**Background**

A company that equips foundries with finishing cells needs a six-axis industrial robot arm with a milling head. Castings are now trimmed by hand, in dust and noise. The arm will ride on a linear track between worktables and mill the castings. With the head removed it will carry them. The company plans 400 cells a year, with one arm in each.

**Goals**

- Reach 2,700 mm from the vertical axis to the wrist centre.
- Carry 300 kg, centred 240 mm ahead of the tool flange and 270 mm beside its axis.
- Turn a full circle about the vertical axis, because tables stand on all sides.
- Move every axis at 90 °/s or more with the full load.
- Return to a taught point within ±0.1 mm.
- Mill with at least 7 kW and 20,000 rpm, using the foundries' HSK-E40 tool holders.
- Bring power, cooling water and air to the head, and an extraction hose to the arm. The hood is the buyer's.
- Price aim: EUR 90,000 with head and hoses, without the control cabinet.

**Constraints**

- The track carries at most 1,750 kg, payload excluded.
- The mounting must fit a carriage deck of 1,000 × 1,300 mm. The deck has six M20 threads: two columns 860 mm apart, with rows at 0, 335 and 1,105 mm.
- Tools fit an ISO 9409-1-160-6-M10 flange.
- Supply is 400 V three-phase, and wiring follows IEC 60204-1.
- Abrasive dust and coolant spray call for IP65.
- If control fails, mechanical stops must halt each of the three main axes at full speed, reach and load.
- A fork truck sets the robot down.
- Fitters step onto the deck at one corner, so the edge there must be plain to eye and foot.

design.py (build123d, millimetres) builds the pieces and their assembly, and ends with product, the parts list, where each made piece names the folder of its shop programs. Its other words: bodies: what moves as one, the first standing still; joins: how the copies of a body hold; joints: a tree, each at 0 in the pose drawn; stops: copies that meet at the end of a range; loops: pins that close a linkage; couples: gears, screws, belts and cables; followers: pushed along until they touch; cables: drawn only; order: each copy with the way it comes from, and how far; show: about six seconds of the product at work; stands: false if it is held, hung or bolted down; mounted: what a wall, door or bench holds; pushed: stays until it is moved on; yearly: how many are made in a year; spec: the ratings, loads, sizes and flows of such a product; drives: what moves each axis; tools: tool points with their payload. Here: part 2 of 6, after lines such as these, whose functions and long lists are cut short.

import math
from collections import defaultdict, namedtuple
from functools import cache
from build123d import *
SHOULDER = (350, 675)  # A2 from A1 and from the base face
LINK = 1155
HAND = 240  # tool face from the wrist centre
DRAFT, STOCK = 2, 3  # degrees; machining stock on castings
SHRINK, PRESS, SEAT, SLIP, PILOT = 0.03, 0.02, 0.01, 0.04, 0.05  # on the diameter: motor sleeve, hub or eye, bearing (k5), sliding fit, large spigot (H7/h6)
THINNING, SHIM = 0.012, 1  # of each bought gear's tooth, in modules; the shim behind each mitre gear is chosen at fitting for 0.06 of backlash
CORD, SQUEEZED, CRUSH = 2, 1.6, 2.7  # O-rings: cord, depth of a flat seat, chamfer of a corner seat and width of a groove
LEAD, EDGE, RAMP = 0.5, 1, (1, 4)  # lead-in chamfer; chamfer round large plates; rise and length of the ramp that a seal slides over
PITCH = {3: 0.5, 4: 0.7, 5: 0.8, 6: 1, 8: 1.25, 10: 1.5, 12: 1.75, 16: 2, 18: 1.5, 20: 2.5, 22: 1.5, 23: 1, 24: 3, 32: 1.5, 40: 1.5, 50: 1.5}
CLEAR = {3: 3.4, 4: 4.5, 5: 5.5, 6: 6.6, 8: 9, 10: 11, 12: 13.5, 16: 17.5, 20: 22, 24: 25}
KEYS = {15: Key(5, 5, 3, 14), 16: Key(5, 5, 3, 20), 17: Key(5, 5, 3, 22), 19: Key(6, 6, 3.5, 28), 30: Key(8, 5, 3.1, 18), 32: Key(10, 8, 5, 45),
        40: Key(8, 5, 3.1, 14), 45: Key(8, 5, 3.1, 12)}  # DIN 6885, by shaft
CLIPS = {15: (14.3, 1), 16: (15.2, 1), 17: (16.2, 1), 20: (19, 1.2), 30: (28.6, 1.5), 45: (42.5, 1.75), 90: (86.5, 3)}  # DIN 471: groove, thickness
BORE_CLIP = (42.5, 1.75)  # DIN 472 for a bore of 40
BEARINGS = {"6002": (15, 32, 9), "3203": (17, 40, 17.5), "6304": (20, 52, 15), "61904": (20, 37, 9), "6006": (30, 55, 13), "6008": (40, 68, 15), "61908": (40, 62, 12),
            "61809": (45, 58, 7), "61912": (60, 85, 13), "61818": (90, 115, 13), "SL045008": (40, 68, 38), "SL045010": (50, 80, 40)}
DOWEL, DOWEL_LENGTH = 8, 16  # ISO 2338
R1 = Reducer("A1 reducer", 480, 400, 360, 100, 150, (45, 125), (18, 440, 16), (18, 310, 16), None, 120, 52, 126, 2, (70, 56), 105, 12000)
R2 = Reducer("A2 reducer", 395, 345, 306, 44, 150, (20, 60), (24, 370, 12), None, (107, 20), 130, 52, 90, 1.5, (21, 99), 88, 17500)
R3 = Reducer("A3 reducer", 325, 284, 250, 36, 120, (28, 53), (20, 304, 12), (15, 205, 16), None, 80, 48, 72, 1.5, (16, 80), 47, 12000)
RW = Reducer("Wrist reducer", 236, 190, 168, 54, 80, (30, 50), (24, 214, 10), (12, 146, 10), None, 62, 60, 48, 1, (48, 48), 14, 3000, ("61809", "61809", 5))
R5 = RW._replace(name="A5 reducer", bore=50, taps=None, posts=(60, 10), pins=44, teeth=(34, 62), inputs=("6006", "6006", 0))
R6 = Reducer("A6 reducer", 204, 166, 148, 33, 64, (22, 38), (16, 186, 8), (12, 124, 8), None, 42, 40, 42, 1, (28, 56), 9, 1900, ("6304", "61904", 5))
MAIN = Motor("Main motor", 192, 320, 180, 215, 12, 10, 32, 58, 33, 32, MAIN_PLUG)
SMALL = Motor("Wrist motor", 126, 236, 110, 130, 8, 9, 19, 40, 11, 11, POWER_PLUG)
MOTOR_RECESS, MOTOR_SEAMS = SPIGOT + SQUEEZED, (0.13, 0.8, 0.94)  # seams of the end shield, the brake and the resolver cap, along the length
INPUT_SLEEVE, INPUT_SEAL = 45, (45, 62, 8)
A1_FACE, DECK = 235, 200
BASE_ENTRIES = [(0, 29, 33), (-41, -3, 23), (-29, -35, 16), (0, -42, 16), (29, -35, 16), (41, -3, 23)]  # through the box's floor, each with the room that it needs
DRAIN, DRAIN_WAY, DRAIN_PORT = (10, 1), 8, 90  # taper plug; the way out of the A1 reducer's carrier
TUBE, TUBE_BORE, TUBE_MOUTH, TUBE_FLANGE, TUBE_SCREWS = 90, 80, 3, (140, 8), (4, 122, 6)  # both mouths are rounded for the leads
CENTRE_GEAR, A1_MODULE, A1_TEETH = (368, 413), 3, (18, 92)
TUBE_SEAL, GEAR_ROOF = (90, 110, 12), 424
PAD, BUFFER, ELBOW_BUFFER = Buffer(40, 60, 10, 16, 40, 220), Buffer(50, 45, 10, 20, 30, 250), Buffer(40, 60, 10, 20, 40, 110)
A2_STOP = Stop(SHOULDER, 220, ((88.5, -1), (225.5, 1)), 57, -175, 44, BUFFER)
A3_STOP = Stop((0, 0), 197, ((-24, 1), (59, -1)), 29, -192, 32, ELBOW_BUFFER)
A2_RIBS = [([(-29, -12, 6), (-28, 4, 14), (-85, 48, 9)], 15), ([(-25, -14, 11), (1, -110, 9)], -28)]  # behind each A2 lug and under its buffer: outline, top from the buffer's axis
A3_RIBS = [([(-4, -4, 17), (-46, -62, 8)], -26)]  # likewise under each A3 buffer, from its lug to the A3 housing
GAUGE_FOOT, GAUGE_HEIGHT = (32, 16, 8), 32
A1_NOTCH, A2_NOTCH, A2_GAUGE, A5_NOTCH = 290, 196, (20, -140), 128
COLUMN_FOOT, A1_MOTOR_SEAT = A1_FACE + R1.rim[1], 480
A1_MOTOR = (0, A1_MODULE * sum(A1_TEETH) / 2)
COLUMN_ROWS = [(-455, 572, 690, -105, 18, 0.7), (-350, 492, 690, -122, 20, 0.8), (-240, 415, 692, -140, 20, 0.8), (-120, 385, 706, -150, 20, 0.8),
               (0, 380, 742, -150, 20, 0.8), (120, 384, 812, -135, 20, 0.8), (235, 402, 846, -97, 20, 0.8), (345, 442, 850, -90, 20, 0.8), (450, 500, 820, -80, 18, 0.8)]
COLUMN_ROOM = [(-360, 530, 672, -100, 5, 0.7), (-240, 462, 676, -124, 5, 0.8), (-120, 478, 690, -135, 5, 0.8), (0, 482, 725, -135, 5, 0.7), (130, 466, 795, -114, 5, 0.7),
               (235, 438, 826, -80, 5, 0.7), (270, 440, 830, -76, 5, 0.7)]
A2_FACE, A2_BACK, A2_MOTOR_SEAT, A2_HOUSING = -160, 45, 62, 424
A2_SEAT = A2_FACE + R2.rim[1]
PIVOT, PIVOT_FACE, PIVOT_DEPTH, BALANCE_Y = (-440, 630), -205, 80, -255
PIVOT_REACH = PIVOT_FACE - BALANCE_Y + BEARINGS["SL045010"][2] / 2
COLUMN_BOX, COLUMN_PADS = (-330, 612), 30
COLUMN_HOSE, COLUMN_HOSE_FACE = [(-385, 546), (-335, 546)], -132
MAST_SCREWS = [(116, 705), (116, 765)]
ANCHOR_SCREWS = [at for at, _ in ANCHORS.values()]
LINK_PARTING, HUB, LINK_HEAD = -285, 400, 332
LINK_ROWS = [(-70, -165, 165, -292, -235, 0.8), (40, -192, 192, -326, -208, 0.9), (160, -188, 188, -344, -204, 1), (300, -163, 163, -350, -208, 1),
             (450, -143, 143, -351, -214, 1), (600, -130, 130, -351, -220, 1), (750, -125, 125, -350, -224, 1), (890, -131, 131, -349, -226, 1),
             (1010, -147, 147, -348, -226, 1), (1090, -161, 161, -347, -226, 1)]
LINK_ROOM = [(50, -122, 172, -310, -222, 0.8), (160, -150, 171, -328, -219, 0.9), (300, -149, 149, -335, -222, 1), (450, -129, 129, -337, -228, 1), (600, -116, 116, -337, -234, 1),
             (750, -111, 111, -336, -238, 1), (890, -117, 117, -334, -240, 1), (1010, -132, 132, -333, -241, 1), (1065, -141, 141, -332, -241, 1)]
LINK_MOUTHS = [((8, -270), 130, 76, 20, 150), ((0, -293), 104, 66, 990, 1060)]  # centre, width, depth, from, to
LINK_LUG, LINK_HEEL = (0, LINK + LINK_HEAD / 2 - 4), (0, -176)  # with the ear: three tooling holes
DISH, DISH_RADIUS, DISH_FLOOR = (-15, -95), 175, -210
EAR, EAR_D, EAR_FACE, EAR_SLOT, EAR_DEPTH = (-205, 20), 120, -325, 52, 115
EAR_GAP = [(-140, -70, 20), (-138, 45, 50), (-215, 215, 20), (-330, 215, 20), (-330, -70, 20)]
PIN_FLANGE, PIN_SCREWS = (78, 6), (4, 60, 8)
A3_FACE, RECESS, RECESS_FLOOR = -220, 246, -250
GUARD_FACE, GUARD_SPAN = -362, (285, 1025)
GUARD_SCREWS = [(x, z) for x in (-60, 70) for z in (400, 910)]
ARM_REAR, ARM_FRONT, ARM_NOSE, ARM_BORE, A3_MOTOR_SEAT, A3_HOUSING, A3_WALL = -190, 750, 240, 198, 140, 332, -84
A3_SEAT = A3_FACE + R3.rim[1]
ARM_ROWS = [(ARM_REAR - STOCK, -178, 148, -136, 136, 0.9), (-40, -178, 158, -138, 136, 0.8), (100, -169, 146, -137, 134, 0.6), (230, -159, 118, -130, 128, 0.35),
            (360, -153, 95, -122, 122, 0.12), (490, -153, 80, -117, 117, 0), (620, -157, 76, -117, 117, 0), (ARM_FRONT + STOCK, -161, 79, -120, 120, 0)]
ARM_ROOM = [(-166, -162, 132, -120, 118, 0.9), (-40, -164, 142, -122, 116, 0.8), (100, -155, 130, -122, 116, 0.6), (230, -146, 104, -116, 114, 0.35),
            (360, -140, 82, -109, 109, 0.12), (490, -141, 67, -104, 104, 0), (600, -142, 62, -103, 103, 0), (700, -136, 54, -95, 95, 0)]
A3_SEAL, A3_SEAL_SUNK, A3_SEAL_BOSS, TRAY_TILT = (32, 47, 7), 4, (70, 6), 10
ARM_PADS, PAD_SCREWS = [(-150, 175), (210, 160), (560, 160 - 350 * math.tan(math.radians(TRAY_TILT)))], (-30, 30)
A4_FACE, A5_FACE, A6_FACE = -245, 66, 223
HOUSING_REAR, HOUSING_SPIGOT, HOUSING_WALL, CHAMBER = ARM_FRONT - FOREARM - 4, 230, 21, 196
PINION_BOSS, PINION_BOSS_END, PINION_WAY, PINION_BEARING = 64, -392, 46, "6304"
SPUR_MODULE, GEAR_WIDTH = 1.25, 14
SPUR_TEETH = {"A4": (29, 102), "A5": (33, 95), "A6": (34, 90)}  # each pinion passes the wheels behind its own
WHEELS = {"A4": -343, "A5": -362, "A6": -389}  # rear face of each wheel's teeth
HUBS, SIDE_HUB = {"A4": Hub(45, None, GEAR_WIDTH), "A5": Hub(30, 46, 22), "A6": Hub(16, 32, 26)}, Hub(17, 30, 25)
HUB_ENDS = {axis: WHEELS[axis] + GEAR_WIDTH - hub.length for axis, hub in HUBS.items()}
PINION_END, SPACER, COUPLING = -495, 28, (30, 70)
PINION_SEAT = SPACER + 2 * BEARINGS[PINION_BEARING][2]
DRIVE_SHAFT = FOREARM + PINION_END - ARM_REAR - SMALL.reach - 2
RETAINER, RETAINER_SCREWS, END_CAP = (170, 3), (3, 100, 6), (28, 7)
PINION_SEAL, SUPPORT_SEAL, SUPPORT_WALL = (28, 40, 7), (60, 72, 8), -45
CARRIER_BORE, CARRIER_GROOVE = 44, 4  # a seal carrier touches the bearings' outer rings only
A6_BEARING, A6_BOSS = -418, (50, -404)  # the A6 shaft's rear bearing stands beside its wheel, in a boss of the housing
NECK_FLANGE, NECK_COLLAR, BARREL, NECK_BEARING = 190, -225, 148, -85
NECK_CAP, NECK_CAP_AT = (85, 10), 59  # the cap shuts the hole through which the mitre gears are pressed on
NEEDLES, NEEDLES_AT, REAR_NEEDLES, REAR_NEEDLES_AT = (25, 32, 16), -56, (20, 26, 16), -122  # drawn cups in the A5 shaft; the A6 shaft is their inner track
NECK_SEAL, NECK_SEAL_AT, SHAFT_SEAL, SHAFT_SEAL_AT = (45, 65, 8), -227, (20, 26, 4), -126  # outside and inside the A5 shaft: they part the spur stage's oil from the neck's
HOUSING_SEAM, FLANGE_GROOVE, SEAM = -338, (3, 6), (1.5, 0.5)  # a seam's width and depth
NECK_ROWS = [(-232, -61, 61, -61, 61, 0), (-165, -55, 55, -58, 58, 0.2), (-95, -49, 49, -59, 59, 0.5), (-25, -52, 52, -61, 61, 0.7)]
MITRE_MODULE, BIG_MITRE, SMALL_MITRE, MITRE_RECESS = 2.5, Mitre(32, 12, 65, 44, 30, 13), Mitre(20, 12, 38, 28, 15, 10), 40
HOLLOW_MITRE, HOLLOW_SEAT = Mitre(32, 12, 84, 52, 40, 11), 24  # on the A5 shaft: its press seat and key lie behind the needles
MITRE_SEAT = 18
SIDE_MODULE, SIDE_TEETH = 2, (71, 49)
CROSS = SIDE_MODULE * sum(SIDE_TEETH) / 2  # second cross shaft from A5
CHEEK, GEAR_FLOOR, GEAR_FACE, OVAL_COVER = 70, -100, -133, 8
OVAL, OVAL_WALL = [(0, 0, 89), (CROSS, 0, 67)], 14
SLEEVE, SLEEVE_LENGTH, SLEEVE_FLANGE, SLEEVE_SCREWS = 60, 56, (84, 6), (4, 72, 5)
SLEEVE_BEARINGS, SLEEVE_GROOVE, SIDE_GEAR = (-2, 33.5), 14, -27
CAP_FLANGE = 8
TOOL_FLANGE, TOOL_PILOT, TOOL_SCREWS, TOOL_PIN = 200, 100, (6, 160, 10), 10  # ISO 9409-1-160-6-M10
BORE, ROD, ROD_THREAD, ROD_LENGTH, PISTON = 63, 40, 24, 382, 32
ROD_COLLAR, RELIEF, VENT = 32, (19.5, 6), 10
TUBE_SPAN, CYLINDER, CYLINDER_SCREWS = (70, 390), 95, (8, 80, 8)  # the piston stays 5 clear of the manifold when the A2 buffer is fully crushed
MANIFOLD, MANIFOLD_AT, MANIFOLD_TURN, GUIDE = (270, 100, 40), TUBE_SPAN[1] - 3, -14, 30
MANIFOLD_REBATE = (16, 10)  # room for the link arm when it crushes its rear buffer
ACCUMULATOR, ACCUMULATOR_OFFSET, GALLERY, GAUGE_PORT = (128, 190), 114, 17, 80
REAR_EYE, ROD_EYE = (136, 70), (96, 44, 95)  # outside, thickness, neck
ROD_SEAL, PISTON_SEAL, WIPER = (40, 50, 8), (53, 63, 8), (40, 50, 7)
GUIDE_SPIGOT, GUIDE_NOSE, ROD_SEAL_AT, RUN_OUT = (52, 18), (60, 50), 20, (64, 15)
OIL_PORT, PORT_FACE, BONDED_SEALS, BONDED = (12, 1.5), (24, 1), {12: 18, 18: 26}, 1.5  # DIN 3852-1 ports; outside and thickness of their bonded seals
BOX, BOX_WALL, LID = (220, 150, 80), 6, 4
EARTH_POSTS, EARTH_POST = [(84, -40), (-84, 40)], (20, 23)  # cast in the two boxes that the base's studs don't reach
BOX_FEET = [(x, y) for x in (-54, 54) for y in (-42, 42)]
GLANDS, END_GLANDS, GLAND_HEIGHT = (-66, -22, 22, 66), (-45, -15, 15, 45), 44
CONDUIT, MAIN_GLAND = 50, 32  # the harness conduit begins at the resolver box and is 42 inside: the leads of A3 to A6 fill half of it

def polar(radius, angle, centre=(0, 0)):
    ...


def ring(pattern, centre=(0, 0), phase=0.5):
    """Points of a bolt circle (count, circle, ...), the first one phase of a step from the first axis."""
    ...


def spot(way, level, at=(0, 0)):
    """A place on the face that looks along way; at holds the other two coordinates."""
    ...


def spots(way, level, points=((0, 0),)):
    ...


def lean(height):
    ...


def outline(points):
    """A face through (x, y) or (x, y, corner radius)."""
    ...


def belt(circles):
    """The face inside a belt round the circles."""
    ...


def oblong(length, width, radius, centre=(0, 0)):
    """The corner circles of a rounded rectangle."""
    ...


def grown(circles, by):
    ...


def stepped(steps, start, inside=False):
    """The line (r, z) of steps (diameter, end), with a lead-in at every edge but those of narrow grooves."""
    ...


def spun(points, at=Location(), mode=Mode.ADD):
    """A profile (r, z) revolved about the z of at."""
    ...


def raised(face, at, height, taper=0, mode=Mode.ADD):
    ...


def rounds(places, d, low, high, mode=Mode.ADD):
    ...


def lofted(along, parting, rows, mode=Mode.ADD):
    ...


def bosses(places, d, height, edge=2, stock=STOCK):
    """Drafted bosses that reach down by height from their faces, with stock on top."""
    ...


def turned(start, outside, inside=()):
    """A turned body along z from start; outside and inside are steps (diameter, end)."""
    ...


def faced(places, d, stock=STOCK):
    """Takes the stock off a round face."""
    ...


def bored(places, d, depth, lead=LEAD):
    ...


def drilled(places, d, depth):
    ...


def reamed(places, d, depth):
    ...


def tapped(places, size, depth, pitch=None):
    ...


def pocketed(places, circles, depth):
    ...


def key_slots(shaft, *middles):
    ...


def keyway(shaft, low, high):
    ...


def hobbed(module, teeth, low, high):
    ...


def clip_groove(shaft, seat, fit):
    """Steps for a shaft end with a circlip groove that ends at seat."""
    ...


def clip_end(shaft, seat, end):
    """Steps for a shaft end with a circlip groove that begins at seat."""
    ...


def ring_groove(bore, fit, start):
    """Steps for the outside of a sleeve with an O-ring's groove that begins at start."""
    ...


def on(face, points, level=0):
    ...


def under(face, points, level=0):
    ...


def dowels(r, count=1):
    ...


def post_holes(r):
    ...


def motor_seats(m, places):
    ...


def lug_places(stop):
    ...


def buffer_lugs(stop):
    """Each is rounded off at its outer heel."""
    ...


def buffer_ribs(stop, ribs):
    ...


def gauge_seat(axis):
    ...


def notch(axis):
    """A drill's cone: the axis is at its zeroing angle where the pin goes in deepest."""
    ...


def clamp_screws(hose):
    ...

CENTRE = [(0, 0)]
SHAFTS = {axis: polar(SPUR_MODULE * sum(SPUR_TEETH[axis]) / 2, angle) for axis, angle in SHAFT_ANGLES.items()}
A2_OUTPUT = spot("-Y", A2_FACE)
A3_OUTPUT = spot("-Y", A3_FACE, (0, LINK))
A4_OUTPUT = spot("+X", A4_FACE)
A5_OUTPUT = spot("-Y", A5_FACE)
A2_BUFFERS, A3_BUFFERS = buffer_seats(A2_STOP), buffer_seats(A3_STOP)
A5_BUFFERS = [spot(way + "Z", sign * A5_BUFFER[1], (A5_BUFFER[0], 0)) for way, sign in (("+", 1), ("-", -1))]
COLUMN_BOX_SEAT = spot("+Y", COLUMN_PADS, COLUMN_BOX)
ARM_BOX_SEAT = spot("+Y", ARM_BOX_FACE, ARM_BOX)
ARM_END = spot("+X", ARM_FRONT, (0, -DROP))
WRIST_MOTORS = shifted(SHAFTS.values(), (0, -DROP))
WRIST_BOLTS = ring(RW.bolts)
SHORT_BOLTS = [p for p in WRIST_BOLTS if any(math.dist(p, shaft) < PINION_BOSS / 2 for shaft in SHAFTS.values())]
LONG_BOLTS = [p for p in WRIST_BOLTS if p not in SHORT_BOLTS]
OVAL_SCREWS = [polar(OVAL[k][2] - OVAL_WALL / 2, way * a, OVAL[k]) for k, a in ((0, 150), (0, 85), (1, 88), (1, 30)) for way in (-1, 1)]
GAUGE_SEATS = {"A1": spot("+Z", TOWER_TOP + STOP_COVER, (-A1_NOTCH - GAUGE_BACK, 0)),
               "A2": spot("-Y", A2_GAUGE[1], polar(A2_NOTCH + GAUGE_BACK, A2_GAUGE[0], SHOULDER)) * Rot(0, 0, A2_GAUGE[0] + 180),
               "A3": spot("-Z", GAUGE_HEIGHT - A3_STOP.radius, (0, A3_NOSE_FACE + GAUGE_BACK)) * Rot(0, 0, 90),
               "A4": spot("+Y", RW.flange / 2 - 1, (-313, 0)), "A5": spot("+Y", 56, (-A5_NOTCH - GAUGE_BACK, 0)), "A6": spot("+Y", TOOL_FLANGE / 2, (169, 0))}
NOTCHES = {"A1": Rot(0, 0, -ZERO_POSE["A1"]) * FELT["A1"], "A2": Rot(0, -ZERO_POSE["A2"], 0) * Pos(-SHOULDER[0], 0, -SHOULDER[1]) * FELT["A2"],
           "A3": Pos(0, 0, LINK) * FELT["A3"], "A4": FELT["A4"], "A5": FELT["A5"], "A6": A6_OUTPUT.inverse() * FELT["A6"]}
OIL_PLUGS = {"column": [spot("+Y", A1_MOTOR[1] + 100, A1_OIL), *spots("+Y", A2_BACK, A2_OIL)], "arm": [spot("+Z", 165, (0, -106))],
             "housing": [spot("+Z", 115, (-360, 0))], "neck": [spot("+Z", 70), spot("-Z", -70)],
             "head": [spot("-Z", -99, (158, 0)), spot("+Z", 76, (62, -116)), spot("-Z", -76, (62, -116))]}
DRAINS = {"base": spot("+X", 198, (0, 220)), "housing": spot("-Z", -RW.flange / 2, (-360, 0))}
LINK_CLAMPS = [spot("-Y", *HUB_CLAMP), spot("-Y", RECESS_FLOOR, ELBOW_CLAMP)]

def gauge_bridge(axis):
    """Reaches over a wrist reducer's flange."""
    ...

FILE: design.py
def make_a6_gauge_bridge():
    return gauge_bridge("A6")


def make_cable_tube():
    low, high = (z - A1_FACE for z in CENTRE_GEAR)
    groove, clip = CLIPS[TUBE]
    top = GEAR_ROOF + 22 - A1_FACE
    with BuildPart() as tube:
        turned(-TUBE_FLANGE[1], [(TUBE_FLANGE[0], 0), (R1.bore - SLIP, 20), (TUBE + 6, low), (TUBE + SEAT, high), (groove, high + clip + 0.1), (TUBE, top)])
        rounds([Location()], TUBE_BORE, -TUBE_FLANGE[1], top, Mode.SUBTRACT)
        fillet(tube.edges().filter_by(GeomType.CIRCLE).group_by(SortBy.RADIUS)[0], TUBE_MOUTH)
        drilled(spots("-Z", -TUBE_FLANGE[1], ring(TUBE_SCREWS)), CLEAR[6], TUBE_FLANGE[1] + 1)
    return tube.part


# ---------------------------------------------------------------- rotating column
@cache
def column_cores():
    """The hollows: body with cable window and A1 gear chamber, A2 gear chamber, back of the pivot boss."""
    with BuildPart() as body:
        lofted("X", -20, COLUMN_ROOM)
        rounds(spots("-Y", 0, [SHOULDER]), R2.flange + 10, -20, -A2_FACE, Mode.SUBTRACT)
        raised(belt(oblong(126, 46, 12, (0, 44 - A1_MOTOR_SEAT))), spot("+Y", A1_MOTOR[1] - 60), 136)
        raised(belt(oblong(210, 170, 40, (-50, 575))), spot("-Y", 50), 100)
        rounds(spots("+Y", 0, [COLUMN_BOX]), 84, -40, 50)
        spun([(0, COLUMN_FOOT - 10), (R1.body / 2 - STOCK, COLUMN_FOOT - 10), (R1.body / 2 - STOCK, GEAR_ROOF + 6, 6), (120, GEAR_ROOF + 22, 20),
              (80, GEAR_ROOF + 24, 8), (68, GEAR_ROOF - STOCK), (TUBE / 2 + 4, GEAR_ROOF - STOCK), (TUBE / 2 + 4, 540, 20), (0, 540)])
    with BuildPart() as shoulder:
        floor, radius = A2_FACE + R2.length + 5, R2.body / 2 - STOCK
        spun([(0, A2_SEAT - 10), (radius, A2_SEAT - 10), (radius, floor + 18, 12), (60, floor + 30, 10), (INPUT_SEAL[1] / 2 - 5, floor + 30),
              (INPUT_SEAL[1] / 2 - 5, A2_MOTOR_SEAT + 10), (0, A2_MOTOR_SEAT + 10)], spot("+Y", 0, SHOULDER))
    with BuildPart() as pivot:
        spun([(0, PIVOT_FACE + PIVOT_DEPTH + 42), (44, PIVOT_FACE + PIVOT_DEPTH + 42, 8), (48, 30), (0, 30)], spot("+Y", 0, PIVOT))
    return [body.part, shoulder.part, pivot.part]


@cache
def column_body():
    drum = R1.flange / 2
    with BuildPart() as body:
        lofted("X", 0, COLUMN_ROWS)
        spun([(0, COLUMN_FOOT - STOCK), (drum, COLUMN_FOOT - STOCK), (drum, 436, 30), (120, 462, 100), (0, 468)])
        bosses(spots("-Y", A2_SEAT, [SHOULDER]), A2_HOUSING, -A2_SEAT, 8)
        bosses(spots("+Y", A2_BACK, [SHOULDER]), A2_HOUSING + 2 * lean(A2_SEAT + A2_BACK), A2_BACK, 12)
        bosses(spots("+Y", A2_MOTOR_SEAT, [SHOULDER]), 250, 25, 4)
        bosses(spots("-Y", PIVOT_FACE, [PIVOT]), 126, -PIVOT_FACE, 10)
        bosses(spots("+Y", 22, [PIVOT]), 126 + 2 * lean(PIVOT_FACE + 22), 22, 12)
        raised(belt(oblong(216, 124, 14, (0, 50 - A1_MOTOR_SEAT))), spot("+Y", 0), A1_MOTOR[1] + 102, DRAFT)
        spun([(0, STOCK), (19, STOCK, 6), (19 + lean(90), 90), (0, 90)], spot("-Y", PIVOT_FACE + PIVOT_DEPTH, PIVOT), Mode.SUBTRACT)
        buffer_lugs(A2_STOP)
        buffer_ribs(A2_STOP, A2_RIBS)
        height = STOCK - A2_GAUGE[1]
        raised(belt(grown(oblong(GAUGE_FOOT[0] + 2, GAUGE_FOOT[1] + 4, 4), lean(height))), GAUGE_SEATS["A2"] * Pos(0, 0, A2_GAUGE[1]), height, DRAFT)
        bosses([NOTCHES["A1"]], 40, 60)
        bosses(spots("-Y", COLUMN_HOSE_FACE, COLUMN_HOSE), 28, -COLUMN_HOSE_FACE - 10)
        bosses(on(COLUMN_BOX_SEAT, BOX_FEET) + spots("+Y", COLUMN_PADS, MAST_SCREWS + ANCHOR_SCREWS), 26, COLUMN_PADS - 6)
    return body.part


def make_column():
    foot, seat, back = spots("-Z", COLUMN_FOOT), spots("-Y", A2_SEAT, [SHOULDER]), spots("+Y", A2_MOTOR_SEAT, [SHOULDER])
    motor, pivot = spots("+Z", A1_MOTOR_SEAT, [A1_MOTOR]), spots("-Y", PIVOT_FACE, [PIVOT])
    bolts = spots("+Y", A2_BACK, ring(R2.bolts, SHOULDER))
    brackets = spots("-Y", COLUMN_HOSE_FACE, COLUMN_HOSE) + spots("+Y", COLUMN_PADS, MAST_SCREWS + ANCHOR_SCREWS)
    with BuildPart() as column:
        add(column_body())
        add(column_cores(), mode=Mode.SUBTRACT)
        faced(foot, R1.flange + 10)
        bored(foot, R1.body, 10, CRUSH)
        tapped(spots("-Z", COLUMN_FOOT, ring(R1.bolts)), 16, 34)
        faced(spots("-Z", GEAR_ROOF), 146)
        bored(spots("-Z", GEAR_ROOF), *TUBE_SEAL[1:])
        pocketed([motor[0] * Pos(0, 0, 14)], oblong(240, MAIN.side + 24, 12, (0, 8)), 14)
        faced(back, 260)
        motor_seats(MAIN, motor + back)
        bored([motor[0] * Pos(0, 0, -MOTOR_RECESS)], 64, A1_MOTOR_SEAT - GEAR_ROOF + 8)
        bored([back[0] * Pos(0, 0, -MOTOR_RECESS)], INPUT_SEAL[1], 20)
        faced(seat, A2_HOUSING - 14, 36)
        bored(seat, R2.body, 74, CRUSH)
        faced(bolts, 22)
        drilled(bolts, CLEAR[12], A2_BACK - A2_SEAT + 1)
        faced(pivot, 136)
        bored(pivot, BEARINGS["SL045010"][0], PIVOT_DEPTH + 2)
        tapped([pivot[0] * Pos(0, 0, -PIVOT_DEPTH - 2)], 16, 24)
        tapped(A2_BUFFERS, BUFFER.thread, BUFFER.stud + 3)
        gauge_seat("A2")
        faced([NOTCHES["A1"]], 46, 2 * STOCK)
        notch("A1")
        faced(brackets + on(COLUMN_BOX_SEAT, BOX_FEET) + OIL_PLUGS["column"], 36)
        tapped(brackets, 8, 15)
        tapped(on(COLUMN_BOX_SEAT, BOX_FEET), 6, 13)
        tapped(OIL_PLUGS["column"], 22, 15)
        drilled(OIL_PLUGS["column"], 12, 78)
    return column.part


# ---------------------------------------------------------------- link arm
@cache
def link_core():
    with BuildPart() as core:
        lofted("Z", LINK_PARTING, LINK_ROOM)
        spun([(0, 0), (DISH_RADIUS + 15, 0), (DISH_RADIUS + 55, 150), (0, 150)], spot("-Y", DISH_FLOOR, DISH), Mode.SUBTRACT)
        rounds([A3_OUTPUT], RECESS + 34, 0, 140, Mode.SUBTRACT)
        for centre, width, depth, low, high in LINK_MOUTHS:
            raised(belt(oblong(width, depth, 30, centre)), Pos(0, 0, low), high - low)
    return core.part


@cache
def link_dish():
    with BuildPart() as dish:
        spun([(0, 0), (DISH_RADIUS, 0, 25), (DISH_RADIUS + 40, 150), (0, 150)], spot("-Y", DISH_FLOOR, DISH))
        raised(outline([(DISH_FLOOR, -HUB), (DISH_FLOOR, -62, 25), (DISH_FLOOR - 150, -40), (DISH_FLOOR - 150, -HUB)]), spot("+X", -HUB), 2 * HUB)
    return dish.part


@cache
def link_body():
    crown = [(LINK + z, -x, x, -346, -226, 1) for x, z in (polar(LINK_HEAD / 2, a) for a in (0, 18, 36, 54, 70, 84))]
    hub, reach = spot("+Y", LINK_PARTING), A2_FACE + 4 + STOCK - LINK_PARTING
    with BuildPart() as body:
        lofted("Z", LINK_PARTING, LINK_ROWS + crown)
        spun([(0, -18), (HUB / 2 - lean(18), -18, 16), (HUB / 2, 0), (HUB / 2 - lean(reach), reach, 6), (0, reach)], hub)
        add(link_dish(), mode=Mode.SUBTRACT)
        for centre, d, near, far in ((EAR, EAR_D, EAR_FACE - STOCK, A2_FACE + 3), (LINK_LUG, 52, -350, -222)):
            low, high = near - LINK_PARTING, far - LINK_PARTING
            spun([(0, low), (d / 2 - lean(low), low, 12), (d / 2, 0), (d / 2 - lean(high), high, 6), (0, high)], spot("+Y", LINK_PARTING, centre))
        bosses(spots("+Y", A3_FACE + 4, [(0, LINK)]), R3.body, 40, 4)
        bosses([NOTCHES["A3"]], 2 * A3_STOP.nose - 2, 60, 5, 0)
        bosses(on(LINK_CLAMPS[0], clamp_screws(CONDUIT)), 26, 20)
        bosses(spots("-Y", GUARD_FACE, GUARD_SCREWS), 30, 22)
        spun([(0, STOCK), (RECESS / 2, STOCK, 4), (RECESS / 2 + lean(110), 110), (0, 110)], spot("-Y", RECESS_FLOOR, (0, LINK)), Mode.SUBTRACT)
    return body.part


@cache
def link_slot():
    with BuildPart() as slot:
        raised(outline(EAR_GAP), spot("-Y", BALANCE_Y + EAR_SLOT / 2), EAR_SLOT)
    return slot.part


def make_link_arm():
    ear, guard = spots("-Y", EAR_FACE, [EAR]), spots("-Y", GUARD_FACE, GUARD_SCREWS)
    with BuildPart() as link:
        add(link_body())
        add([link_core(), link_slot()], mode=Mode.SUBTRACT)
        for r, face, d in ((R2, A2_OUTPUT, HUB), (R3, A3_OUTPUT, R3.body + 6)):
            faced(under(face, CENTRE, -4), d)
            bored(under(face, CENTRE, -4), r.output, 4)
        reamed(under(A2_OUTPUT, dowels(R2)) + under(A3_OUTPUT, dowels(R3)), DOWEL, 9)
        tapped(under(A2_OUTPUT, post_holes(R2)), R2.posts[1], 34)
        faced(spots("-Y", RECESS_FLOOR, [(0, LINK)]), RECESS - 10)
        drilled(under(A3_OUTPUT, ring(R3.taps)), CLEAR[16], A3_FACE - RECESS_FLOOR + 1)
        faced(ear, EAR_D - 16, 12)
        bored(ear, ROD, EAR_DEPTH)
        for at, start, depth in ((EAR, A2_FACE + 7, 177), (LINK_HEEL, A2_FACE + 8, 62), (LINK_LUG, A3_FACE, 132)):
            drilled([spot("+Y", start, at)], 16, depth)
        faced(guard, 36)
        tapped(on(ear[0], ring(PIN_SCREWS)) + guard, 8, 17)
        faced(on(LINK_CLAMPS[0], clamp_screws(CONDUIT)), 30)
        tapped([at for seat in LINK_CLAMPS for at in on(seat, clamp_screws(CONDUIT))], 8, 12)
        notch("A2")
        notch("A3")
    return link.part


# ---------------------------------------------------------------- arm
@cache
def arm_cores():
    """The hollows: the shafts' way from end to end, and the A3 gear chamber."""
    with BuildPart() as way:
        lofted("X", 0, ARM_ROOM)
        rounds([ARM_END], ARM_BORE, -110, 10)
        rounds(spots("-Y", A3_WALL), A3_HOUSING - 16, 0, 80, Mode.SUBTRACT)
        rounds(spots("+Y", A3_WALL), A3_SEAL_BOSS[0], -1, A3_SEAL_BOSS[1], Mode.SUBTRACT)
        rounds(spots("+Y", A3_MOTOR_SEAT), 150, -50, 10)
    with BuildPart() as chamber:
        floor = A3_FACE + R3.length + 3
        spun([(0, 0), (R3.body / 2 - STOCK, 0, 3), (R3.body / 2 - STOCK, floor - A3_SEAT + 10), (0, floor - A3_SEAT + 10)], spot("-Y", floor))
    return [way.part, chamber.part]


@cache
def arm_body():
    with BuildPart() as body:
        lofted("X", 0, ARM_ROWS)
        bosses(spots("-Y", A3_SEAT), A3_HOUSING, -A3_SEAT, 3)
        bosses(spots("+Y", A3_MOTOR_SEAT), 250, 60, 6)
        buffer_lugs(A3_STOP)
        buffer_ribs(A3_STOP, A3_RIBS)
        raised(belt([(at.position.X, at.position.Y, 15) for at in lug_places(A3_STOP)]), spot("-Y", 0), BUFFER[0] / 2 - A3_STOP.level - 3, DRAFT)
        bosses(on(ARM_BOX_SEAT, BOX_FEET), 24, 34)
        for x, top in ARM_PADS:
            for way, sign in (("-Y", 1), ("+Y", -1)):
                raised(belt(oblong(50, 80, 6, (x, sign * (top + STOCK - 40)))), spot(way, 0), 52, DRAFT)
    return body.part

def make_arm():
    seat, motor, motors = spots("-Y", A3_SEAT), spots("+Y", A3_MOTOR_SEAT), spots("-X", ARM_REAR, WRIST_MOTORS)
    floor = spots("-Y", A3_FACE + R3.length + 3)
    with BuildPart() as arm:
        add(arm_body())
        add(arm_cores(), mode=Mode.SUBTRACT)
        faced(seat, A3_HOUSING + 2)
        bored(seat, R3.body, 54, CRUSH)
        tapped(on(seat[0], ring(R3.bolts)), 12, 28)
        bored(floor, A3_SEAL[1], A3_SEAL_SUNK + A3_SEAL[2])
        bored([floor[0] * Pos(0, 0, -A3_SEAL_SUNK - A3_SEAL[2])], A3_SEAL[0] + 6, 10, 0)
        faced(motor, 280)
        motor_seats(MAIN, motor)
        pocketed(spots("-X", ARM_REAR - STOCK, [(0, -28)]), oblong(300, 380, 45), STOCK)
        motor_seats(SMALL, motors)
        bored([at * Pos(0, 0, -MOTOR_RECESS) for at in motors], 44, 21)
        faced([ARM_END], ARM_NOSE + 10)
        bored([ARM_END], HOUSING_SPIGOT, 4)
        tapped(on(ARM_END, LONG_BOLTS, -4), 10, 24)
        tapped(A3_BUFFERS, ELBOW_BUFFER.thread, ELBOW_BUFFER.stud + 3)
        gauge_seat("A3")
        faced(on(ARM_BOX_SEAT, BOX_FEET), 30)
        tapped(on(ARM_BOX_SEAT, BOX_FEET), 6, 13)
        pocketed([spot("+Z", top + STOCK, (x, 0)) for x, top in ARM_PADS], oblong(70, 130, 12), STOCK)
        tapped([spot("+Z", top, (x, y)) for x, top in ARM_PADS for y in PAD_SCREWS], 8, 18)
        faced(OIL_PLUGS["arm"], 32, 5)
        tapped(OIL_PLUGS["arm"], 22, 15)
        drilled(OIL_PLUGS["arm"], 12, 30)
    return arm.part


def make_drive_shaft():
    """As thick as its couplings, so that it whirls only above the motors' top speed."""
    end = COUPLING[1] / 2 - 1
    with BuildPart() as shaft:
        turned(0, [(19 - SLIP, end), (COUPLING[0], DRIVE_SHAFT - end), (19 - SLIP, DRIVE_SHAFT)])
        key_slots(19, end / 2, DRIVE_SHAFT - end / 2)
    return shaft.part


def make_coupling():
    d, length = COUPLING
    with BuildPart() as coupling:
        turned(0, [(d, length)], [(19, length)])
        keyway(19, 0, length)
        tapped(spots("-X", -d / 2, [(0, length / 4), (0, 3 * length / 4)]), 6, 9)
    return coupling.part


# ---------------------------------------------------------------- wrist
@cache
def housing_core():
    front, floor, mouth = A4_FACE - RW.rim[1], HOUSING_REAR + HOUSING_WALL, RW.body / 2 - STOCK
    with BuildPart() as core:
        spun([(0, floor), (CHAMBER / 2, floor, 8), (CHAMBER / 2, front - 28), (mouth, front - 16), (mouth, front + STOCK), (0, front + STOCK)], spot("+X", 0))
        rounds(spots("+X", 0, SHAFTS.values()), PINION_BOSS, floor, PINION_BOSS_END, Mode.SUBTRACT)
        rounds(spots("+X", 0), A6_BOSS[0], floor, A6_BOSS[1], Mode.SUBTRACT)
        for axis, centre in SHAFTS.items():
            rounds(spots("+X", 0, [centre]), SPUR_MODULE * (SPUR_TEETH[axis][0] + 2) + 6, PINION_BOSS_END, WHEELS[axis] + GEAR_WIDTH + 4)
    return core.part


def housing_steps():
    return [(HOUSING_SPIGOT - PILOT, HOUSING_REAR + 4.2), (RW.flange, HOUSING_SEAM), (RW.flange - 2 * SEAM[1], HOUSING_SEAM + SEAM[0]), (RW.flange, A4_FACE - RW.rim[1])]


def make_wrist_housing():
    mouth = A4_FACE - RW.rim[1]
    front, rear, pinions = spot("+X", mouth), spot("-X", HOUSING_REAR), spots("-X", HOUSING_REAR, SHAFTS.values())
    with BuildPart() as housing:
        spun([(0, HOUSING_REAR), *stepped(housing_steps(), HOUSING_REAR), (RW.body / 2 + CRUSH, mouth), (RW.body / 2, mouth - CRUSH), (RW.body / 2, mouth - 24), (0, mouth - 24)], spot("+X", 0))
        add(housing_core(), mode=Mode.SUBTRACT)
        bored(pinions, BEARINGS[PINION_BEARING][1], PINION_SEAT, RAMP[0])
        bored([at * Pos(0, 0, -PINION_SEAT) for at in pinions], PINION_WAY, PINION_BOSS_END - HOUSING_REAR - PINION_SEAT + 0.5, 0)
        bored([rear], BEARINGS["6002"][1], A6_BEARING + BEARINGS["6002"][2] - HOUSING_REAR, CRUSH)
        drilled([rear], 25, A6_BOSS[1] - HOUSING_REAR + 1)
        tapped(spots("-X", HOUSING_REAR, ring(RETAINER_SCREWS, phase=0.25)), 6, 15)
        drilled(on(front, LONG_BOLTS) + spots("-X", HOUSING_REAR, LONG_BOLTS), CLEAR[10], (mouth - HOUSING_REAR) / 2 + 1)
        tapped(on(front, SHORT_BOLTS), 10, 23)
        faced(OIL_PLUGS["housing"], 28, 4)
        tapped(OIL_PLUGS["housing"], 18, 17)
        tapped([DRAINS["housing"]], DRAIN[0], 22, DRAIN[1])
        gauge_seat("A4")
    return housing.part


def make_bearing_retainer():
    d, thickness = RETAINER
    with BuildPart() as retainer:
        with BuildSketch():
            Circle(d / 2)
            with Locations(*SHAFTS.values()):
                Circle(PINION_WAY / 2 - 1, mode=Mode.SUBTRACT)
            Circle(END_CAP[0] / 2, mode=Mode.SUBTRACT)
        extrude(amount=thickness)
        drilled(spots("+Z", thickness, ring(RETAINER_SCREWS, phase=0.25)), CLEAR[6], thickness)
    return retainer.part


def pinion_shaft(axis):
    teeth, low, high = SPUR_TEETH[axis][0], WHEELS[axis] - 1, WHEELS[axis] + GEAR_WIDTH + 1
    with BuildPart() as shaft:
        turned(PINION_END, [(19 - SLIP, PINION_END + 36), *clip_groove(20, HOUSING_REAR, -SLIP), (20 + SEAT, HOUSING_REAR + PINION_SEAT), (PINION_SEAL[0], low),
                            (SPUR_MODULE * (teeth + 2), high)])
        hobbed(SPUR_MODULE, teeth, low, high)
        key_slots(19, PINION_END + 17)
    return shaft.part


def make_a4_pinion():
    return pinion_shaft("A4")


def make_a5_pinion():
    return pinion_shaft("A5")


def make_a6_pinion():
    return pinion_shaft("A6")


def make_bearing_spacer():
    """Pressed on between a pinion's bearings; its hardened outside is the lip seal's track."""
    with BuildPart() as spacer:
        turned(0, [(PINION_SEAL[0], SPACER)], [(20, SPACER)])
    return spacer.part


def make_seal_carrier():
    """The outer spacer of a pinion's bearings. Its lip seal is pressed onto a shoulder on the bench, and an O-ring seals it in the housing."""
    d, seat = BEARINGS[PINION_BEARING][1], SPACER / 2 - PINION_SEAL[2]
    with BuildPart() as carrier:
        turned(0, [*ring_groove(d, SLIP, CARRIER_GROOVE), (d - SLIP, SPACER)], [(CARRIER_BORE, 2), (PINION_SEAL[0] + 6, seat), (PINION_SEAL[1], SPACER / 2 + 1), (CARRIER_BORE, SPACER)])
    return carrier.part


def make_distance_sleeve():
    """Holds the outer ring of the A6 shaft's rear bearing on its shoulder."""
    d, length = BEARINGS["6002"][1], A6_BEARING - HOUSING_REAR
    with BuildPart() as sleeve:
        turned(0, [(d - SLIP, length)], [(d - 5, length)])
    return sleeve.part


def spur_wheel(module, teeth, hub):
    """Pressed onto its keyed seat, with the hub toward +z."""
    with BuildPart() as wheel:
        turned(0, [(module * (teeth + 2), GEAR_WIDTH)] + ([(hub.d, hub.length)] if hub.d else []), [(hub.bore, hub.length)])
        hobbed(module, teeth, 0, GEAR_WIDTH)
        keyway(hub.bore, 0, hub.length)
    return wheel.part


def make_a4_wheel():
    return spur_wheel(SPUR_MODULE, SPUR_TEETH["A4"][1], HUBS["A4"])


def make_a5_wheel():
    return spur_wheel(SPUR_MODULE, SPUR_TEETH["A5"][1], HUBS["A5"])


def make_a6_wheel():
    return spur_wheel(SPUR_MODULE, SPUR_TEETH["A6"][1], HUBS["A6"])


def make_large_side_gear():
    return spur_wheel(SIDE_MODULE, SIDE_TEETH[0], SIDE_HUB)


def make_small_side_gear():
    return spur_wheel(SIDE_MODULE, SIDE_TEETH[1], SIDE_HUB)


A5_KEYS = {30: HUB_ENDS["A5"] + HUBS["A5"].length / 2, 40: HOLLOW_MITRE.key - HOLLOW_MITRE.back}
A6_KEYS = {16: HUB_ENDS["A6"] + HUBS["A6"].length / 2, 15: SMALL_MITRE.key - SMALL_MITRE.back}
CROSS_KEYS = {17: SIDE_GEAR + KEYS[17].length / 2 + 0.5, 15: SMALL_MITRE.key - GEAR_FLOOR - SMALL_MITRE.back}


def make_a5_shaft():
    """Its nose, which holds the front needles, stands free inside the mitre gear."""
    with BuildPart() as shaft:
        turned(HUB_ENDS["A5"] - 4, [*clip_groove(30, HUB_ENDS["A5"], -SLIP), (30 + PRESS, WHEELS["A5"] + GEAR_WIDTH), (34, A4_FACE), (40 + SEAT, A4_FACE + BEARINGS["6008"][2]),
                                    (NECK_SEAL[0], NECK_BEARING - BEARINGS["61908"][2]), (40 + SEAT, HOLLOW_SEAT - HOLLOW_MITRE.back), (39, -MITRE_RECESS)],
               [(20, SHAFT_SEAL_AT - 4), (22, SHAFT_SEAL_AT), (REAR_NEEDLES[1], REAR_NEEDLES_AT + REAR_NEEDLES[2] + 1), (REAR_NEEDLES[1] + 2, NEEDLES_AT), (NEEDLES[1], -MITRE_RECESS)])
        for size, middle in A5_KEYS.items():
            key_slots(size, middle)
    return shaft.part


def make_a6_shaft():
    """It runs in three bearings; the tracks of needles and seal are ground to h5."""
    inner = A6_BEARING + BEARINGS["6002"][2]
    with BuildPart() as shaft:
        turned(A6_BEARING - 5, [*clip_groove(15, A6_BEARING, -SLIP), (15 + SEAT, inner), *clip_end(15, inner, HUB_ENDS["A6"] - 4), *clip_groove(16, HUB_ENDS["A6"], -SLIP),
                                (16 + PRESS, WHEELS["A6"] + GEAR_WIDTH), (18.4, SHAFT_SEAL_AT - 2), (REAR_NEEDLES[0], REAR_NEEDLES_AT + REAR_NEEDLES[2] + 2),
                                (NEEDLES[0], -SMALL_MITRE.back - SHIM), (15 + PRESS, MITRE_SEAT - SMALL_MITRE.back)])
        for size, middle in A6_KEYS.items():
            key_slots(size, middle)
    return shaft.part


@cache
def neck_core():
    with BuildPart() as core:
        seat, land = BEARINGS["61908"][1] / 2 - STOCK, NECK_SEAL_AT + NECK_SEAL[2] + 4
        spun([(0, A4_FACE - 15), (seat, A4_FACE - 15), (seat, land), (41, land + 5, 4), (36, -170), (35, -112, 6), (seat, -102), (seat, NECK_BEARING + 5), (seat + 3, NECK_BEARING + 8),
              (seat + 3, -56), (46, -46, 4), (46, -10), (0, -10)], spot("+X", 0))
        spun([(0, -A5_FACE - 10), (33, -A5_FACE - 10), (33, SUPPORT_WALL), (48, SUPPORT_WALL, 3), (48, A5_FACE + 10), (0, A5_FACE + 10)], spot("+Y", 0))
        rounds(spots("+X", 0), NECK_CAP[0] - 2 * STOCK, 0, BARREL / 2 + 10)
    return core.part


@cache
def neck_body():
    with BuildPart() as body:
        lofted("X", 0, NECK_ROWS)
        bosses([spot("+Y", A5_FACE), spot("-Y", -A5_FACE)], BARREL - 2, A5_FACE, 2)
    return body.part


NECK_BORE = [(RW.output, A4_FACE), (BEARINGS["6008"][1], A4_FACE + BEARINGS["6008"][2]), (NECK_SEAL[1], NECK_SEAL_AT + NECK_SEAL[2]), (BEARINGS["61908"][1], NECK_BEARING)]


def make_wrist_neck():
    seat, rim = BEARINGS["61908"][1] / 2, A4_FACE - 3
    sides = [spot("+Y", A5_FACE), spot("-Y", -A5_FACE)]
    with BuildPart() as neck:
        add(neck_body())
        spun([(0, rim), (NECK_FLANGE / 2 - LEAD, rim), (NECK_FLANGE / 2, rim + LEAD), (NECK_FLANGE / 2, NECK_COLLAR), (63, NECK_COLLAR),
              (63, NECK_COLLAR + STOCK), (0, NECK_COLLAR + STOCK + lean(63))], spot("+X", 0))
        add(neck_core(), mode=Mode.SUBTRACT)
        spun([(0, rim), *stepped(NECK_BORE, rim, True)[:-2], (seat, NECK_BEARING), (0, NECK_BEARING)], spot("+X", 0), Mode.SUBTRACT)
        drilled(under(A4_OUTPUT, ring(RW.taps)), CLEAR[10], NECK_COLLAR - A4_FACE + 1)
        faced(sides, BARREL + 4)
        bored(sides[1:], *BEARINGS["61912"][1:])
        bored(on(sides[1], CENTRE, -BEARINGS["61912"][2]), SUPPORT_SEAL[1], SUPPORT_SEAL[2] + 1)
        bored(spots("+X", BARREL / 2 + 2), NECK_CAP[0], BARREL / 2 - 20)
        tapped(under(A5_OUTPUT, post_holes(R5)), 10, 20)
        reamed(under(A5_OUTPUT, dowels(R5, 2)) + under(A4_OUTPUT, dowels(RW)), DOWEL, 9)
        faced(A5_BUFFERS, 24)
        tapped(A5_BUFFERS, 6, 12)
        faced(OIL_PLUGS["neck"], 28, 6)
        tapped(OIL_PLUGS["neck"], 18, 26)
        gauge_seat("A5")
        notch("A4")
    return neck.part


@cache
def head_core():
    seat = A6_FACE - R6.rim[1]
    with BuildPart() as core:
        gears = A6_FACE - R6.length - 2
        spun([(0, CROSS - 10), (32, CROSS - 10, 10), (60, gears - 10, 10), (60, gears), (74, gears), (74, gears + 12), (R6.body / 2 - STOCK, gears + 12),
              (R6.body / 2 - STOCK, seat + 10), (0, seat + 10)], spot("+X", 0))
        rounds(spots("-Y", 0, [(CROSS, 0)]), SLEEVE - 2 * STOCK, 0, -GEAR_FLOOR + 10)
        rounds(spots("-Y", 0), SLEEVE - 2 * STOCK, 0, -GEAR_FLOOR + 10)
        raised(belt(grown(OVAL, -OVAL_WALL - STOCK)), spot("-Y", GEAR_FLOOR - STOCK), GEAR_FLOOR - GEAR_FACE + 8)
        rounds(spots("+Y", 0), RW.body - 2 * STOCK, CHEEK - 8, A5_FACE + RW.rim[0] + 10)
    return core.part


@cache
def head_body():
    seat, nose = A6_FACE - R6.rim[1] + STOCK, R6.flange / 2
    with BuildPart() as body:
        spun([(0, 80), (30, 80, 10), (nose, 150, 12), (nose, seat), (0, seat)], spot("+X", 0))
        raised(belt([(CROSS + 1, 0, 42), (160, -55, 12), (160, 55, 12)]), spot("-Y", CHEEK), 2 * CHEEK)
        raised(belt([(0, 0, RW.flange / 2 + 1), (145, -55, 25), (145, 55, 25)]), spot("+Y", CHEEK), A5_FACE + RW.rim[0] + STOCK - CHEEK, DRAFT)
        raised(belt(oblong(30, 22, 5, (15 - A5_NOTCH, 0))), spot("+Y", CHEEK), A5_FACE + RW.rim[0] - 1 - CHEEK, DRAFT)
        height = -GEAR_FACE + STOCK - CHEEK
        raised(belt(grown(OVAL, lean(height))), spot("-Y", -CHEEK), height, DRAFT)
    return body.part


def make_swivel_head():
    nose, cheek = spots("+X", A6_FACE - R6.rim[1]), spots("+Y", A5_FACE + RW.rim[0])
    sleeves = spots("-Y", GEAR_FLOOR, [(0, 0), (CROSS, 0)])
    with BuildPart() as head:
        add(head_body())
        add(head_core(), mode=Mode.SUBTRACT)
        faced(nose, R6.flange + 8, 5)
        bored(nose, R6.body, 19, CRUSH)
        tapped(on(nose[0], ring(R6.bolts)), 8, 16)
        faced(cheek, RW.flange + 6, 6)
        bored(cheek, RW.body, RW.rim[0] - 3, CRUSH)
        tapped(on(cheek[0], WRIST_BOLTS[::2]), 10, 19)
        pocketed(spots("-Y", GEAR_FACE - STOCK), grown(OVAL, 4), STOCK)
        pocketed(spots("-Y", GEAR_FACE), grown(OVAL, -OVAL_WALL), GEAR_FLOOR - GEAR_FACE)
        bored(sleeves[:1], SLEEVE, -GEAR_FLOOR - CHEEK + 1, RAMP[0])
        bored(sleeves[1:], SLEEVE, -GEAR_FLOOR - 14, RAMP[0])
        tapped([at for sleeve in sleeves for at in on(sleeve, ring(SLEEVE_SCREWS))], 5, 12)
        tapped(spots("-Y", GEAR_FACE, OVAL_SCREWS), 6, 14)
        faced(OIL_PLUGS["head"], 26, 6)
        tapped(OIL_PLUGS["head"], 18, 17)
        drilled(OIL_PLUGS["head"][:1], 10, 38)
        gauge_seat("A6")
        notch("A5")
    return head.part


def make_bearing_sleeve():
    bore, seat = BEARINGS["3203"][1], SLEEVE_BEARINGS[1] + BEARINGS["3203"][2]
    with BuildPart() as sleeve:
        turned(-SLEEVE_FLANGE[1], [(SLEEVE_FLANGE[0], 0), *ring_groove(SLEEVE, PRESS, SLEEVE_GROOVE), (SLEEVE - PRESS, SLEEVE_LENGTH)],
               [(bore - 4, SLEEVE_BEARINGS[0]), (bore, seat), (BORE_CLIP[0], seat + BORE_CLIP[1] + 0.1), (bore, SLEEVE_LENGTH)])
        drilled(spots("-Z", -SLEEVE_FLANGE[1], ring(SLEEVE_SCREWS)), CLEAR[5], SLEEVE_FLANGE[1] + 1)
    return sleeve.part


def make_cross_shaft():
    mitre = -GEAR_FLOOR - SMALL_MITRE.back
    with BuildPart() as shaft:
        turned(SIDE_GEAR - 4, [*clip_groove(17, SIDE_GEAR, -SLIP), (17 + SEAT, SLEEVE_BEARINGS[0] + BEARINGS["3203"][2]),
                               (21, SLEEVE_BEARINGS[1]), (17 + SEAT, mitre - SHIM), (15 + PRESS, mitre + MITRE_SEAT)])
        for size, middle in CROSS_KEYS.items():
            key_slots(size, middle)
    return shaft.part


def make_oval_cover():
    with BuildPart() as cover:
        raised(belt(OVAL), Location(), OVAL_COVER)
        chamfer(cover.edges().group_by(Axis.Z)[-1], 1.5)
        drilled(spots("+Z", OVAL_COVER, OVAL_SCREWS), CLEAR[6], OVAL_COVER)
    return cover.part


def round_cover_profile():
    """Outside from the flange up, then inside from the mouth in."""
    wall, top = RW.body / 2 + 3.5, RW.length - RW.rim[1] + 2
    outside = [(RW.flange / 2, 0), (RW.flange / 2, CAP_FLANGE - 2), (RW.flange / 2 - 2, CAP_FLANGE), (wall, CAP_FLANGE), (wall, top + 1), (wall - 12, top + 7), (0, top + 7)]
    return outside, [(RW.body / 2 + CRUSH, 0), (RW.body / 2, CRUSH), (RW.body / 2, top), (0, top)]


def make_round_cover():
    outside, inside = round_cover_profile()
    with BuildPart() as cover:
        spun(outside + inside[::-1])
        drilled(spots("-Z", 0, WRIST_BOLTS[::2]), CLEAR[10], CAP_FLANGE + 1)
    return cover.part


def make_tool_flange():
    face = HAND - A6_FACE
    screws = spots("+Z", face, ring(R6.taps))
    with BuildPart() as flange:
        turned(-3, [(TOOL_FLANGE, FLANGE_GROOVE[0]), (TOOL_FLANGE - 3, FLANGE_GROOVE[1]), (TOOL_FLANGE, face)], [(R6.output, 0), (18 - PITCH[18], face - 8), (TOOL_PILOT, face)])
        tapped(spots("+Z", face - 8), 18, face - 4)
        drilled(screws, CLEAR[8], face + 1)
        bored(screws, 14, 9, 0)
        tapped(spots("+Z", face, ring(TOOL_SCREWS)), 10, face + 7)
        reamed(spots("+Z", face, [(TOOL_SCREWS[1] / 2, 0)]), TOOL_PIN, 11)
        reamed(spots("-Z", 0, dowels(R6)), DOWEL, face - 7)
        notch("A6")
    return flange.part


# ---------------------------------------------------------------- counterbalance
def rear_eye_outline():
    return [(0, 0, REAR_EYE[0] / 2), (TUBE_SPAN[0] - 5, -48, 5), (TUBE_SPAN[0] - 5, 48, 5)]


def rod_eye_outline():
    return [(0, 0, ROD_EYE[0] / 2), (5 - ROD_EYE[2], 19, 5), (5 - ROD_EYE[2], -19, 5)]


def make_cylinder_eye():
    half, (_, seat, width) = REAR_EYE[1] / 2, BEARINGS["SL045010"]
    with BuildPart() as eye:
        raised(belt(rear_eye_outline()), Pos(0, 0, -half), 2 * half)
        bored(spots("+Z", half), seat - PRESS, half + width / 2)
        bored(spots("+Z", -width / 2), seat - 8, half - width / 2 + 0.5, 0)
    return eye.part


def make_rod_eye():
    half, (_, seat, width) = ROD_EYE[1] / 2, BEARINGS["SL045008"]
    with BuildPart() as eye:
        raised(belt(rod_eye_outline()), Pos(0, 0, -half), 2 * half)
        bored(spots("+Z", half), seat - PRESS, half + width / 2)
        bored(spots("+Z", -width / 2), seat - 6, half - width / 2 + 0.5, 0)
        tapped(spots("-X", -ROD_EYE[2]), ROD_THREAD, 36)
    return eye.part


def barrel_profile():
    """Outside and inside. The bore is relieved at the welded end, where the hone runs out, and has a ramp for the piston's seal at the mouth."""
    (rear, front), (rise, length) = TUBE_SPAN, RAMP
    mouth = front - SQUEEZED
    inside = [(RUN_OUT[0] / 2, rear), (RUN_OUT[0] / 2, rear + RUN_OUT[1] - 2), (BORE / 2, rear + RUN_OUT[1]), (BORE / 2, mouth - length), (BORE / 2 + rise, mouth),
              (BORE / 2 + rise + CORD, mouth), (BORE / 2 + rise + CORD, front)]
    return stepped([(CYLINDER + 1, MANIFOLD_AT - 0.5), (CYLINDER - SLIP, front)], rear), inside


BARREL_VENT = spot("-X", -(CYLINDER + 1) / 2, (0, TUBE_SPAN[0] + VENT))  # the dry side breathes through a filter, behind the piston seal's travel
ACCUMULATOR_PORTS = spots("-Z", PORT_FACE[1], [(-ACCUMULATOR_OFFSET, 0), (ACCUMULATOR_OFFSET, 0)])
OIL_PORTS = {"Burst plug": spot("+X", MANIFOLD[0] / 2 - PORT_FACE[1], (0, GALLERY)), "Test port": spot("-X", PORT_FACE[1] - MANIFOLD[0] / 2, (0, GALLERY)),
             "Pressure gauge": spot("+Y", MANIFOLD[1] / 2 - PORT_FACE[1], (GAUGE_PORT, GALLERY))}  # the gauge lies flat on the side, clear of the link's overrun


def make_cylinder_barrel():
    outside, inside = barrel_profile()
    with BuildPart() as barrel:
        spun(outside + inside[::-1])
        tapped(spots("+Z", TUBE_SPAN[1], ring(CYLINDER_SCREWS)), 8, 17)
        tapped([BARREL_VENT], 5, 8)
        drilled([BARREL_VENT], 3, 18)
    return barrel.part


def make_manifold():
    length, width, height = MANIFOLD
    ports, pilot = list(OIL_PORTS.values()), TUBE_SPAN[1] - MANIFOLD_AT
    with BuildPart() as manifold:
        Box(length, width, height, align=(Align.CENTER, Align.CENTER, Align.MIN))
        bored(spots("-Z", 0), CYLINDER, pilot)
        bored(spots("+Z", height), GUIDE_SPIGOT[0], height - pilot + 0.5, CRUSH)
        pocketed(spots("+Z", height, [(length / 2, 0)]), oblong(2 * MANIFOLD_REBATE[0], width + 24, 11), MANIFOLD_REBATE[1])
        drilled(spots("+Z", height, ring(CYLINDER_SCREWS)), CLEAR[8], height - 2)
        for places, d in ((ACCUMULATOR_PORTS, PORT_FACE[0] + 6), (ports, PORT_FACE[0])):
            bored([at * Pos(0, 0, PORT_FACE[1]) for at in places], d, PORT_FACE[1], 0)
        tapped(ACCUMULATOR_PORTS, 18, 14)
        drilled(ACCUMULATOR_PORTS, 8, GALLERY + 1)
        tapped(ports, OIL_PORT[0], 14, OIL_PORT[1])
        drilled(ports[2:], 6, width / 2)
        drilled(ports[:2], 10, length / 2 - 24)
    return manifold.part


def make_rod_guide():
    """The rod is guided on the oil's side of its seal; the nose holds the wiper."""
    (spigot, depth), (nose, end) = GUIDE_SPIGOT, GUIDE_NOSE
    with BuildPart() as guide:
        turned(-depth, [(spigot - SLIP, 0), (CYLINDER, GUIDE), (nose, end)], [(ROD, ROD_SEAL_AT), (ROD_SEAL[1], ROD_SEAL_AT + ROD_SEAL[2]), (ROD + 0.2, end - WIPER[2]), (WIPER[1], end)])
        drilled(spots("-Z", 0, ring(CYLINDER_SCREWS)), CLEAR[8], GUIDE + 1)
    return guide.part


def rod_profile():
    """With a ramp for seal and wiper at the eye's end."""
    stud, (neck, relief), radius = PISTON - 1, RELIEF, ROD / 2 - SLIP
    line = stepped([(ROD_THREAD, -relief), (neck, 0), (ROD_COLLAR, SQUEEZED), (2 * radius, ROD_LENGTH), (neck, ROD_LENGTH + relief), (ROD_THREAD, ROD_LENGTH + stud)], -stud)
    edge = line.index((radius, ROD_LENGTH - LEAD))
    return line[:edge] + [(radius, ROD_LENGTH - RAMP[1]), (radius - RAMP[0], ROD_LENGTH)] + line[edge + 2:]


def make_piston_rod():
    line = rod_profile()
    with BuildPart() as rod:
        spun([(0, line[0][1]), *line, (0, line[-1][1])])
    return rod.part


def make_piston():
    land = (PISTON - PISTON_SEAL[2]) / 2
    with BuildPart() as piston:
        turned(0, [(BORE - 0.1, land), (PISTON_SEAL[0], PISTON - land), (BORE - 0.1, PISTON)], [(ROD_THREAD - PITCH[ROD_THREAD], PISTON)])
        tapped(spots("+Z", PISTON), ROD_THREAD, PISTON + 7)
    return piston.part


def make_pivot_pin():
    d = BEARINGS["SL045010"][0]
    with BuildPart() as pin:
        turned(-PIVOT_DEPTH, [(d + SEAT, PIVOT_REACH), (d + 9, PIVOT_REACH + 10)], [(CLEAR[16], PIVOT_REACH + 10)])
    return pin.part


def make_thrust_ring():
    d, _, width = BEARINGS["SL045010"]
    with BuildPart() as spacer:
        turned(0, [(d + 9, PIVOT_REACH - width)], [(d + 0.2, PIVOT_REACH - width)])
    return spacer.part


def make_rod_pin():
    with BuildPart() as pin:
        turned(2 - EAR_DEPTH, [(ROD + SEAT, 0), (PIN_FLANGE[0], PIN_FLANGE[1])])
        drilled(spots("+Z", PIN_FLANGE[1], ring(PIN_SCREWS)), CLEAR[8], PIN_FLANGE[1] + 1)
    return pin.part


# ---------------------------------------------------------------- boxes and board
def mouth_corners():
    x, y, corner = BOX[0] / 2 - BOX_WALL, BOX[1] / 2 - BOX_WALL, 12
    quarter = [(x, y - corner, 4), (x - corner, y - corner, 6), (x - corner, y, 4)]
    return [(i * a, j * b, r) for i, j in ((1, 1), (-1, 1), (-1, -1), (1, -1)) for a, b, r in quarter[::i * j]]


def box_mouth():
    return outline(mouth_corners())


@cache
def box_body():
    with BuildPart() as body:
        raised(belt(oblong(*BOX[:2], 10)), spot("-Z", BOX[2] + 2), BOX[2] + 2, 1)
    return body.part


@cache
def box_core(posts=False):
    with BuildPart() as core:
        raised(box_mouth(), spot("-Z", BOX[2] + 2), BOX[2] + 2 - BOX_WALL, 1.5)
        for at in spots("+Z", 0, EARTH_POSTS if posts else []):
            d, height = EARTH_POST
            spun([(0, 0), (d / 2 + lean(height), 0), (d / 2, height + 2), (0, height + 2)], at, Mode.SUBTRACT)
    return core.part


def box_end(way, across=0):
    return spot("+X" if way > 0 else "-X", way * (BOX[0] / 2 - 1.5), (across, GLAND_HEIGHT))


def box_side(way, along):
    return spot("+Y" if way > 0 else "-Y", way * (BOX[1] / 2 - 1.5), (along, GLAND_HEIGHT))


HARNESS_ENTRY, A2_ENTRY, DATA_ENTRY, SPINDLE_ENTRY, VALVE_ENTRY, A1_ENTRY = spots("-Z", 0, [entry[:2] for entry in BASE_ENTRIES])
COLUMN_CONDUITS, COLUMN_GLANDS = [box_end(1), box_end(-1)], [box_side(-1, x) for x in GLANDS[1::2]]
DATA_GLAND = box_end(1, END_GLANDS[-1])
ARM_CONDUITS, ARM_GLANDS = [box_end(1)], [box_side(-1, x) for x in GLANDS] + [box_end(-1, y) for y in END_GLANDS]
HARNESS_GLANDS = [HARNESS_ENTRY * Rot(0, 0, 90), COLUMN_CONDUITS[0]]
FITTINGS = {"Conduit fitting M50": (CONDUIT, "Conduit nut M50"), "Multiple gland": (CONDUIT, "Conduit nut M50"), "Main gland": (MAIN_GLAND, "Gland nut")}
BOX_ENTRIES = {"Connector box": ({"Multiple gland": HARNESS_GLANDS[:1], "Main gland": [A1_ENTRY, A2_ENTRY]}, [DATA_ENTRY, SPINDLE_ENTRY, VALVE_ENTRY]),
               "Resolver box": ({"Multiple gland": HARNESS_GLANDS[1:], "Conduit fitting M50": COLUMN_CONDUITS[1:]}, COLUMN_GLANDS + [DATA_GLAND]),
               "Arm box": ({"Conduit fitting M50": ARM_CONDUITS, "Main gland": ARM_GLANDS[:1]}, ARM_GLANDS[1:])}  # fittings with a lock nut; glands in tapped holes
# The glands of the lines through A1 take their twist, so their nuts clamp a flat wall: the connector box's floor, and a back-faced seat in the resolver box
NUT_SEAT, NUT_SEAT_WALL = CONDUIT + 12, 4.5
CLAMPED_WALLS = {("Connector box", "Multiple gland"): BOX_WALL, ("Connector box", "Main gland"): BOX_WALL, ("Resolver box", "Multiple gland"): NUT_SEAT_WALL}
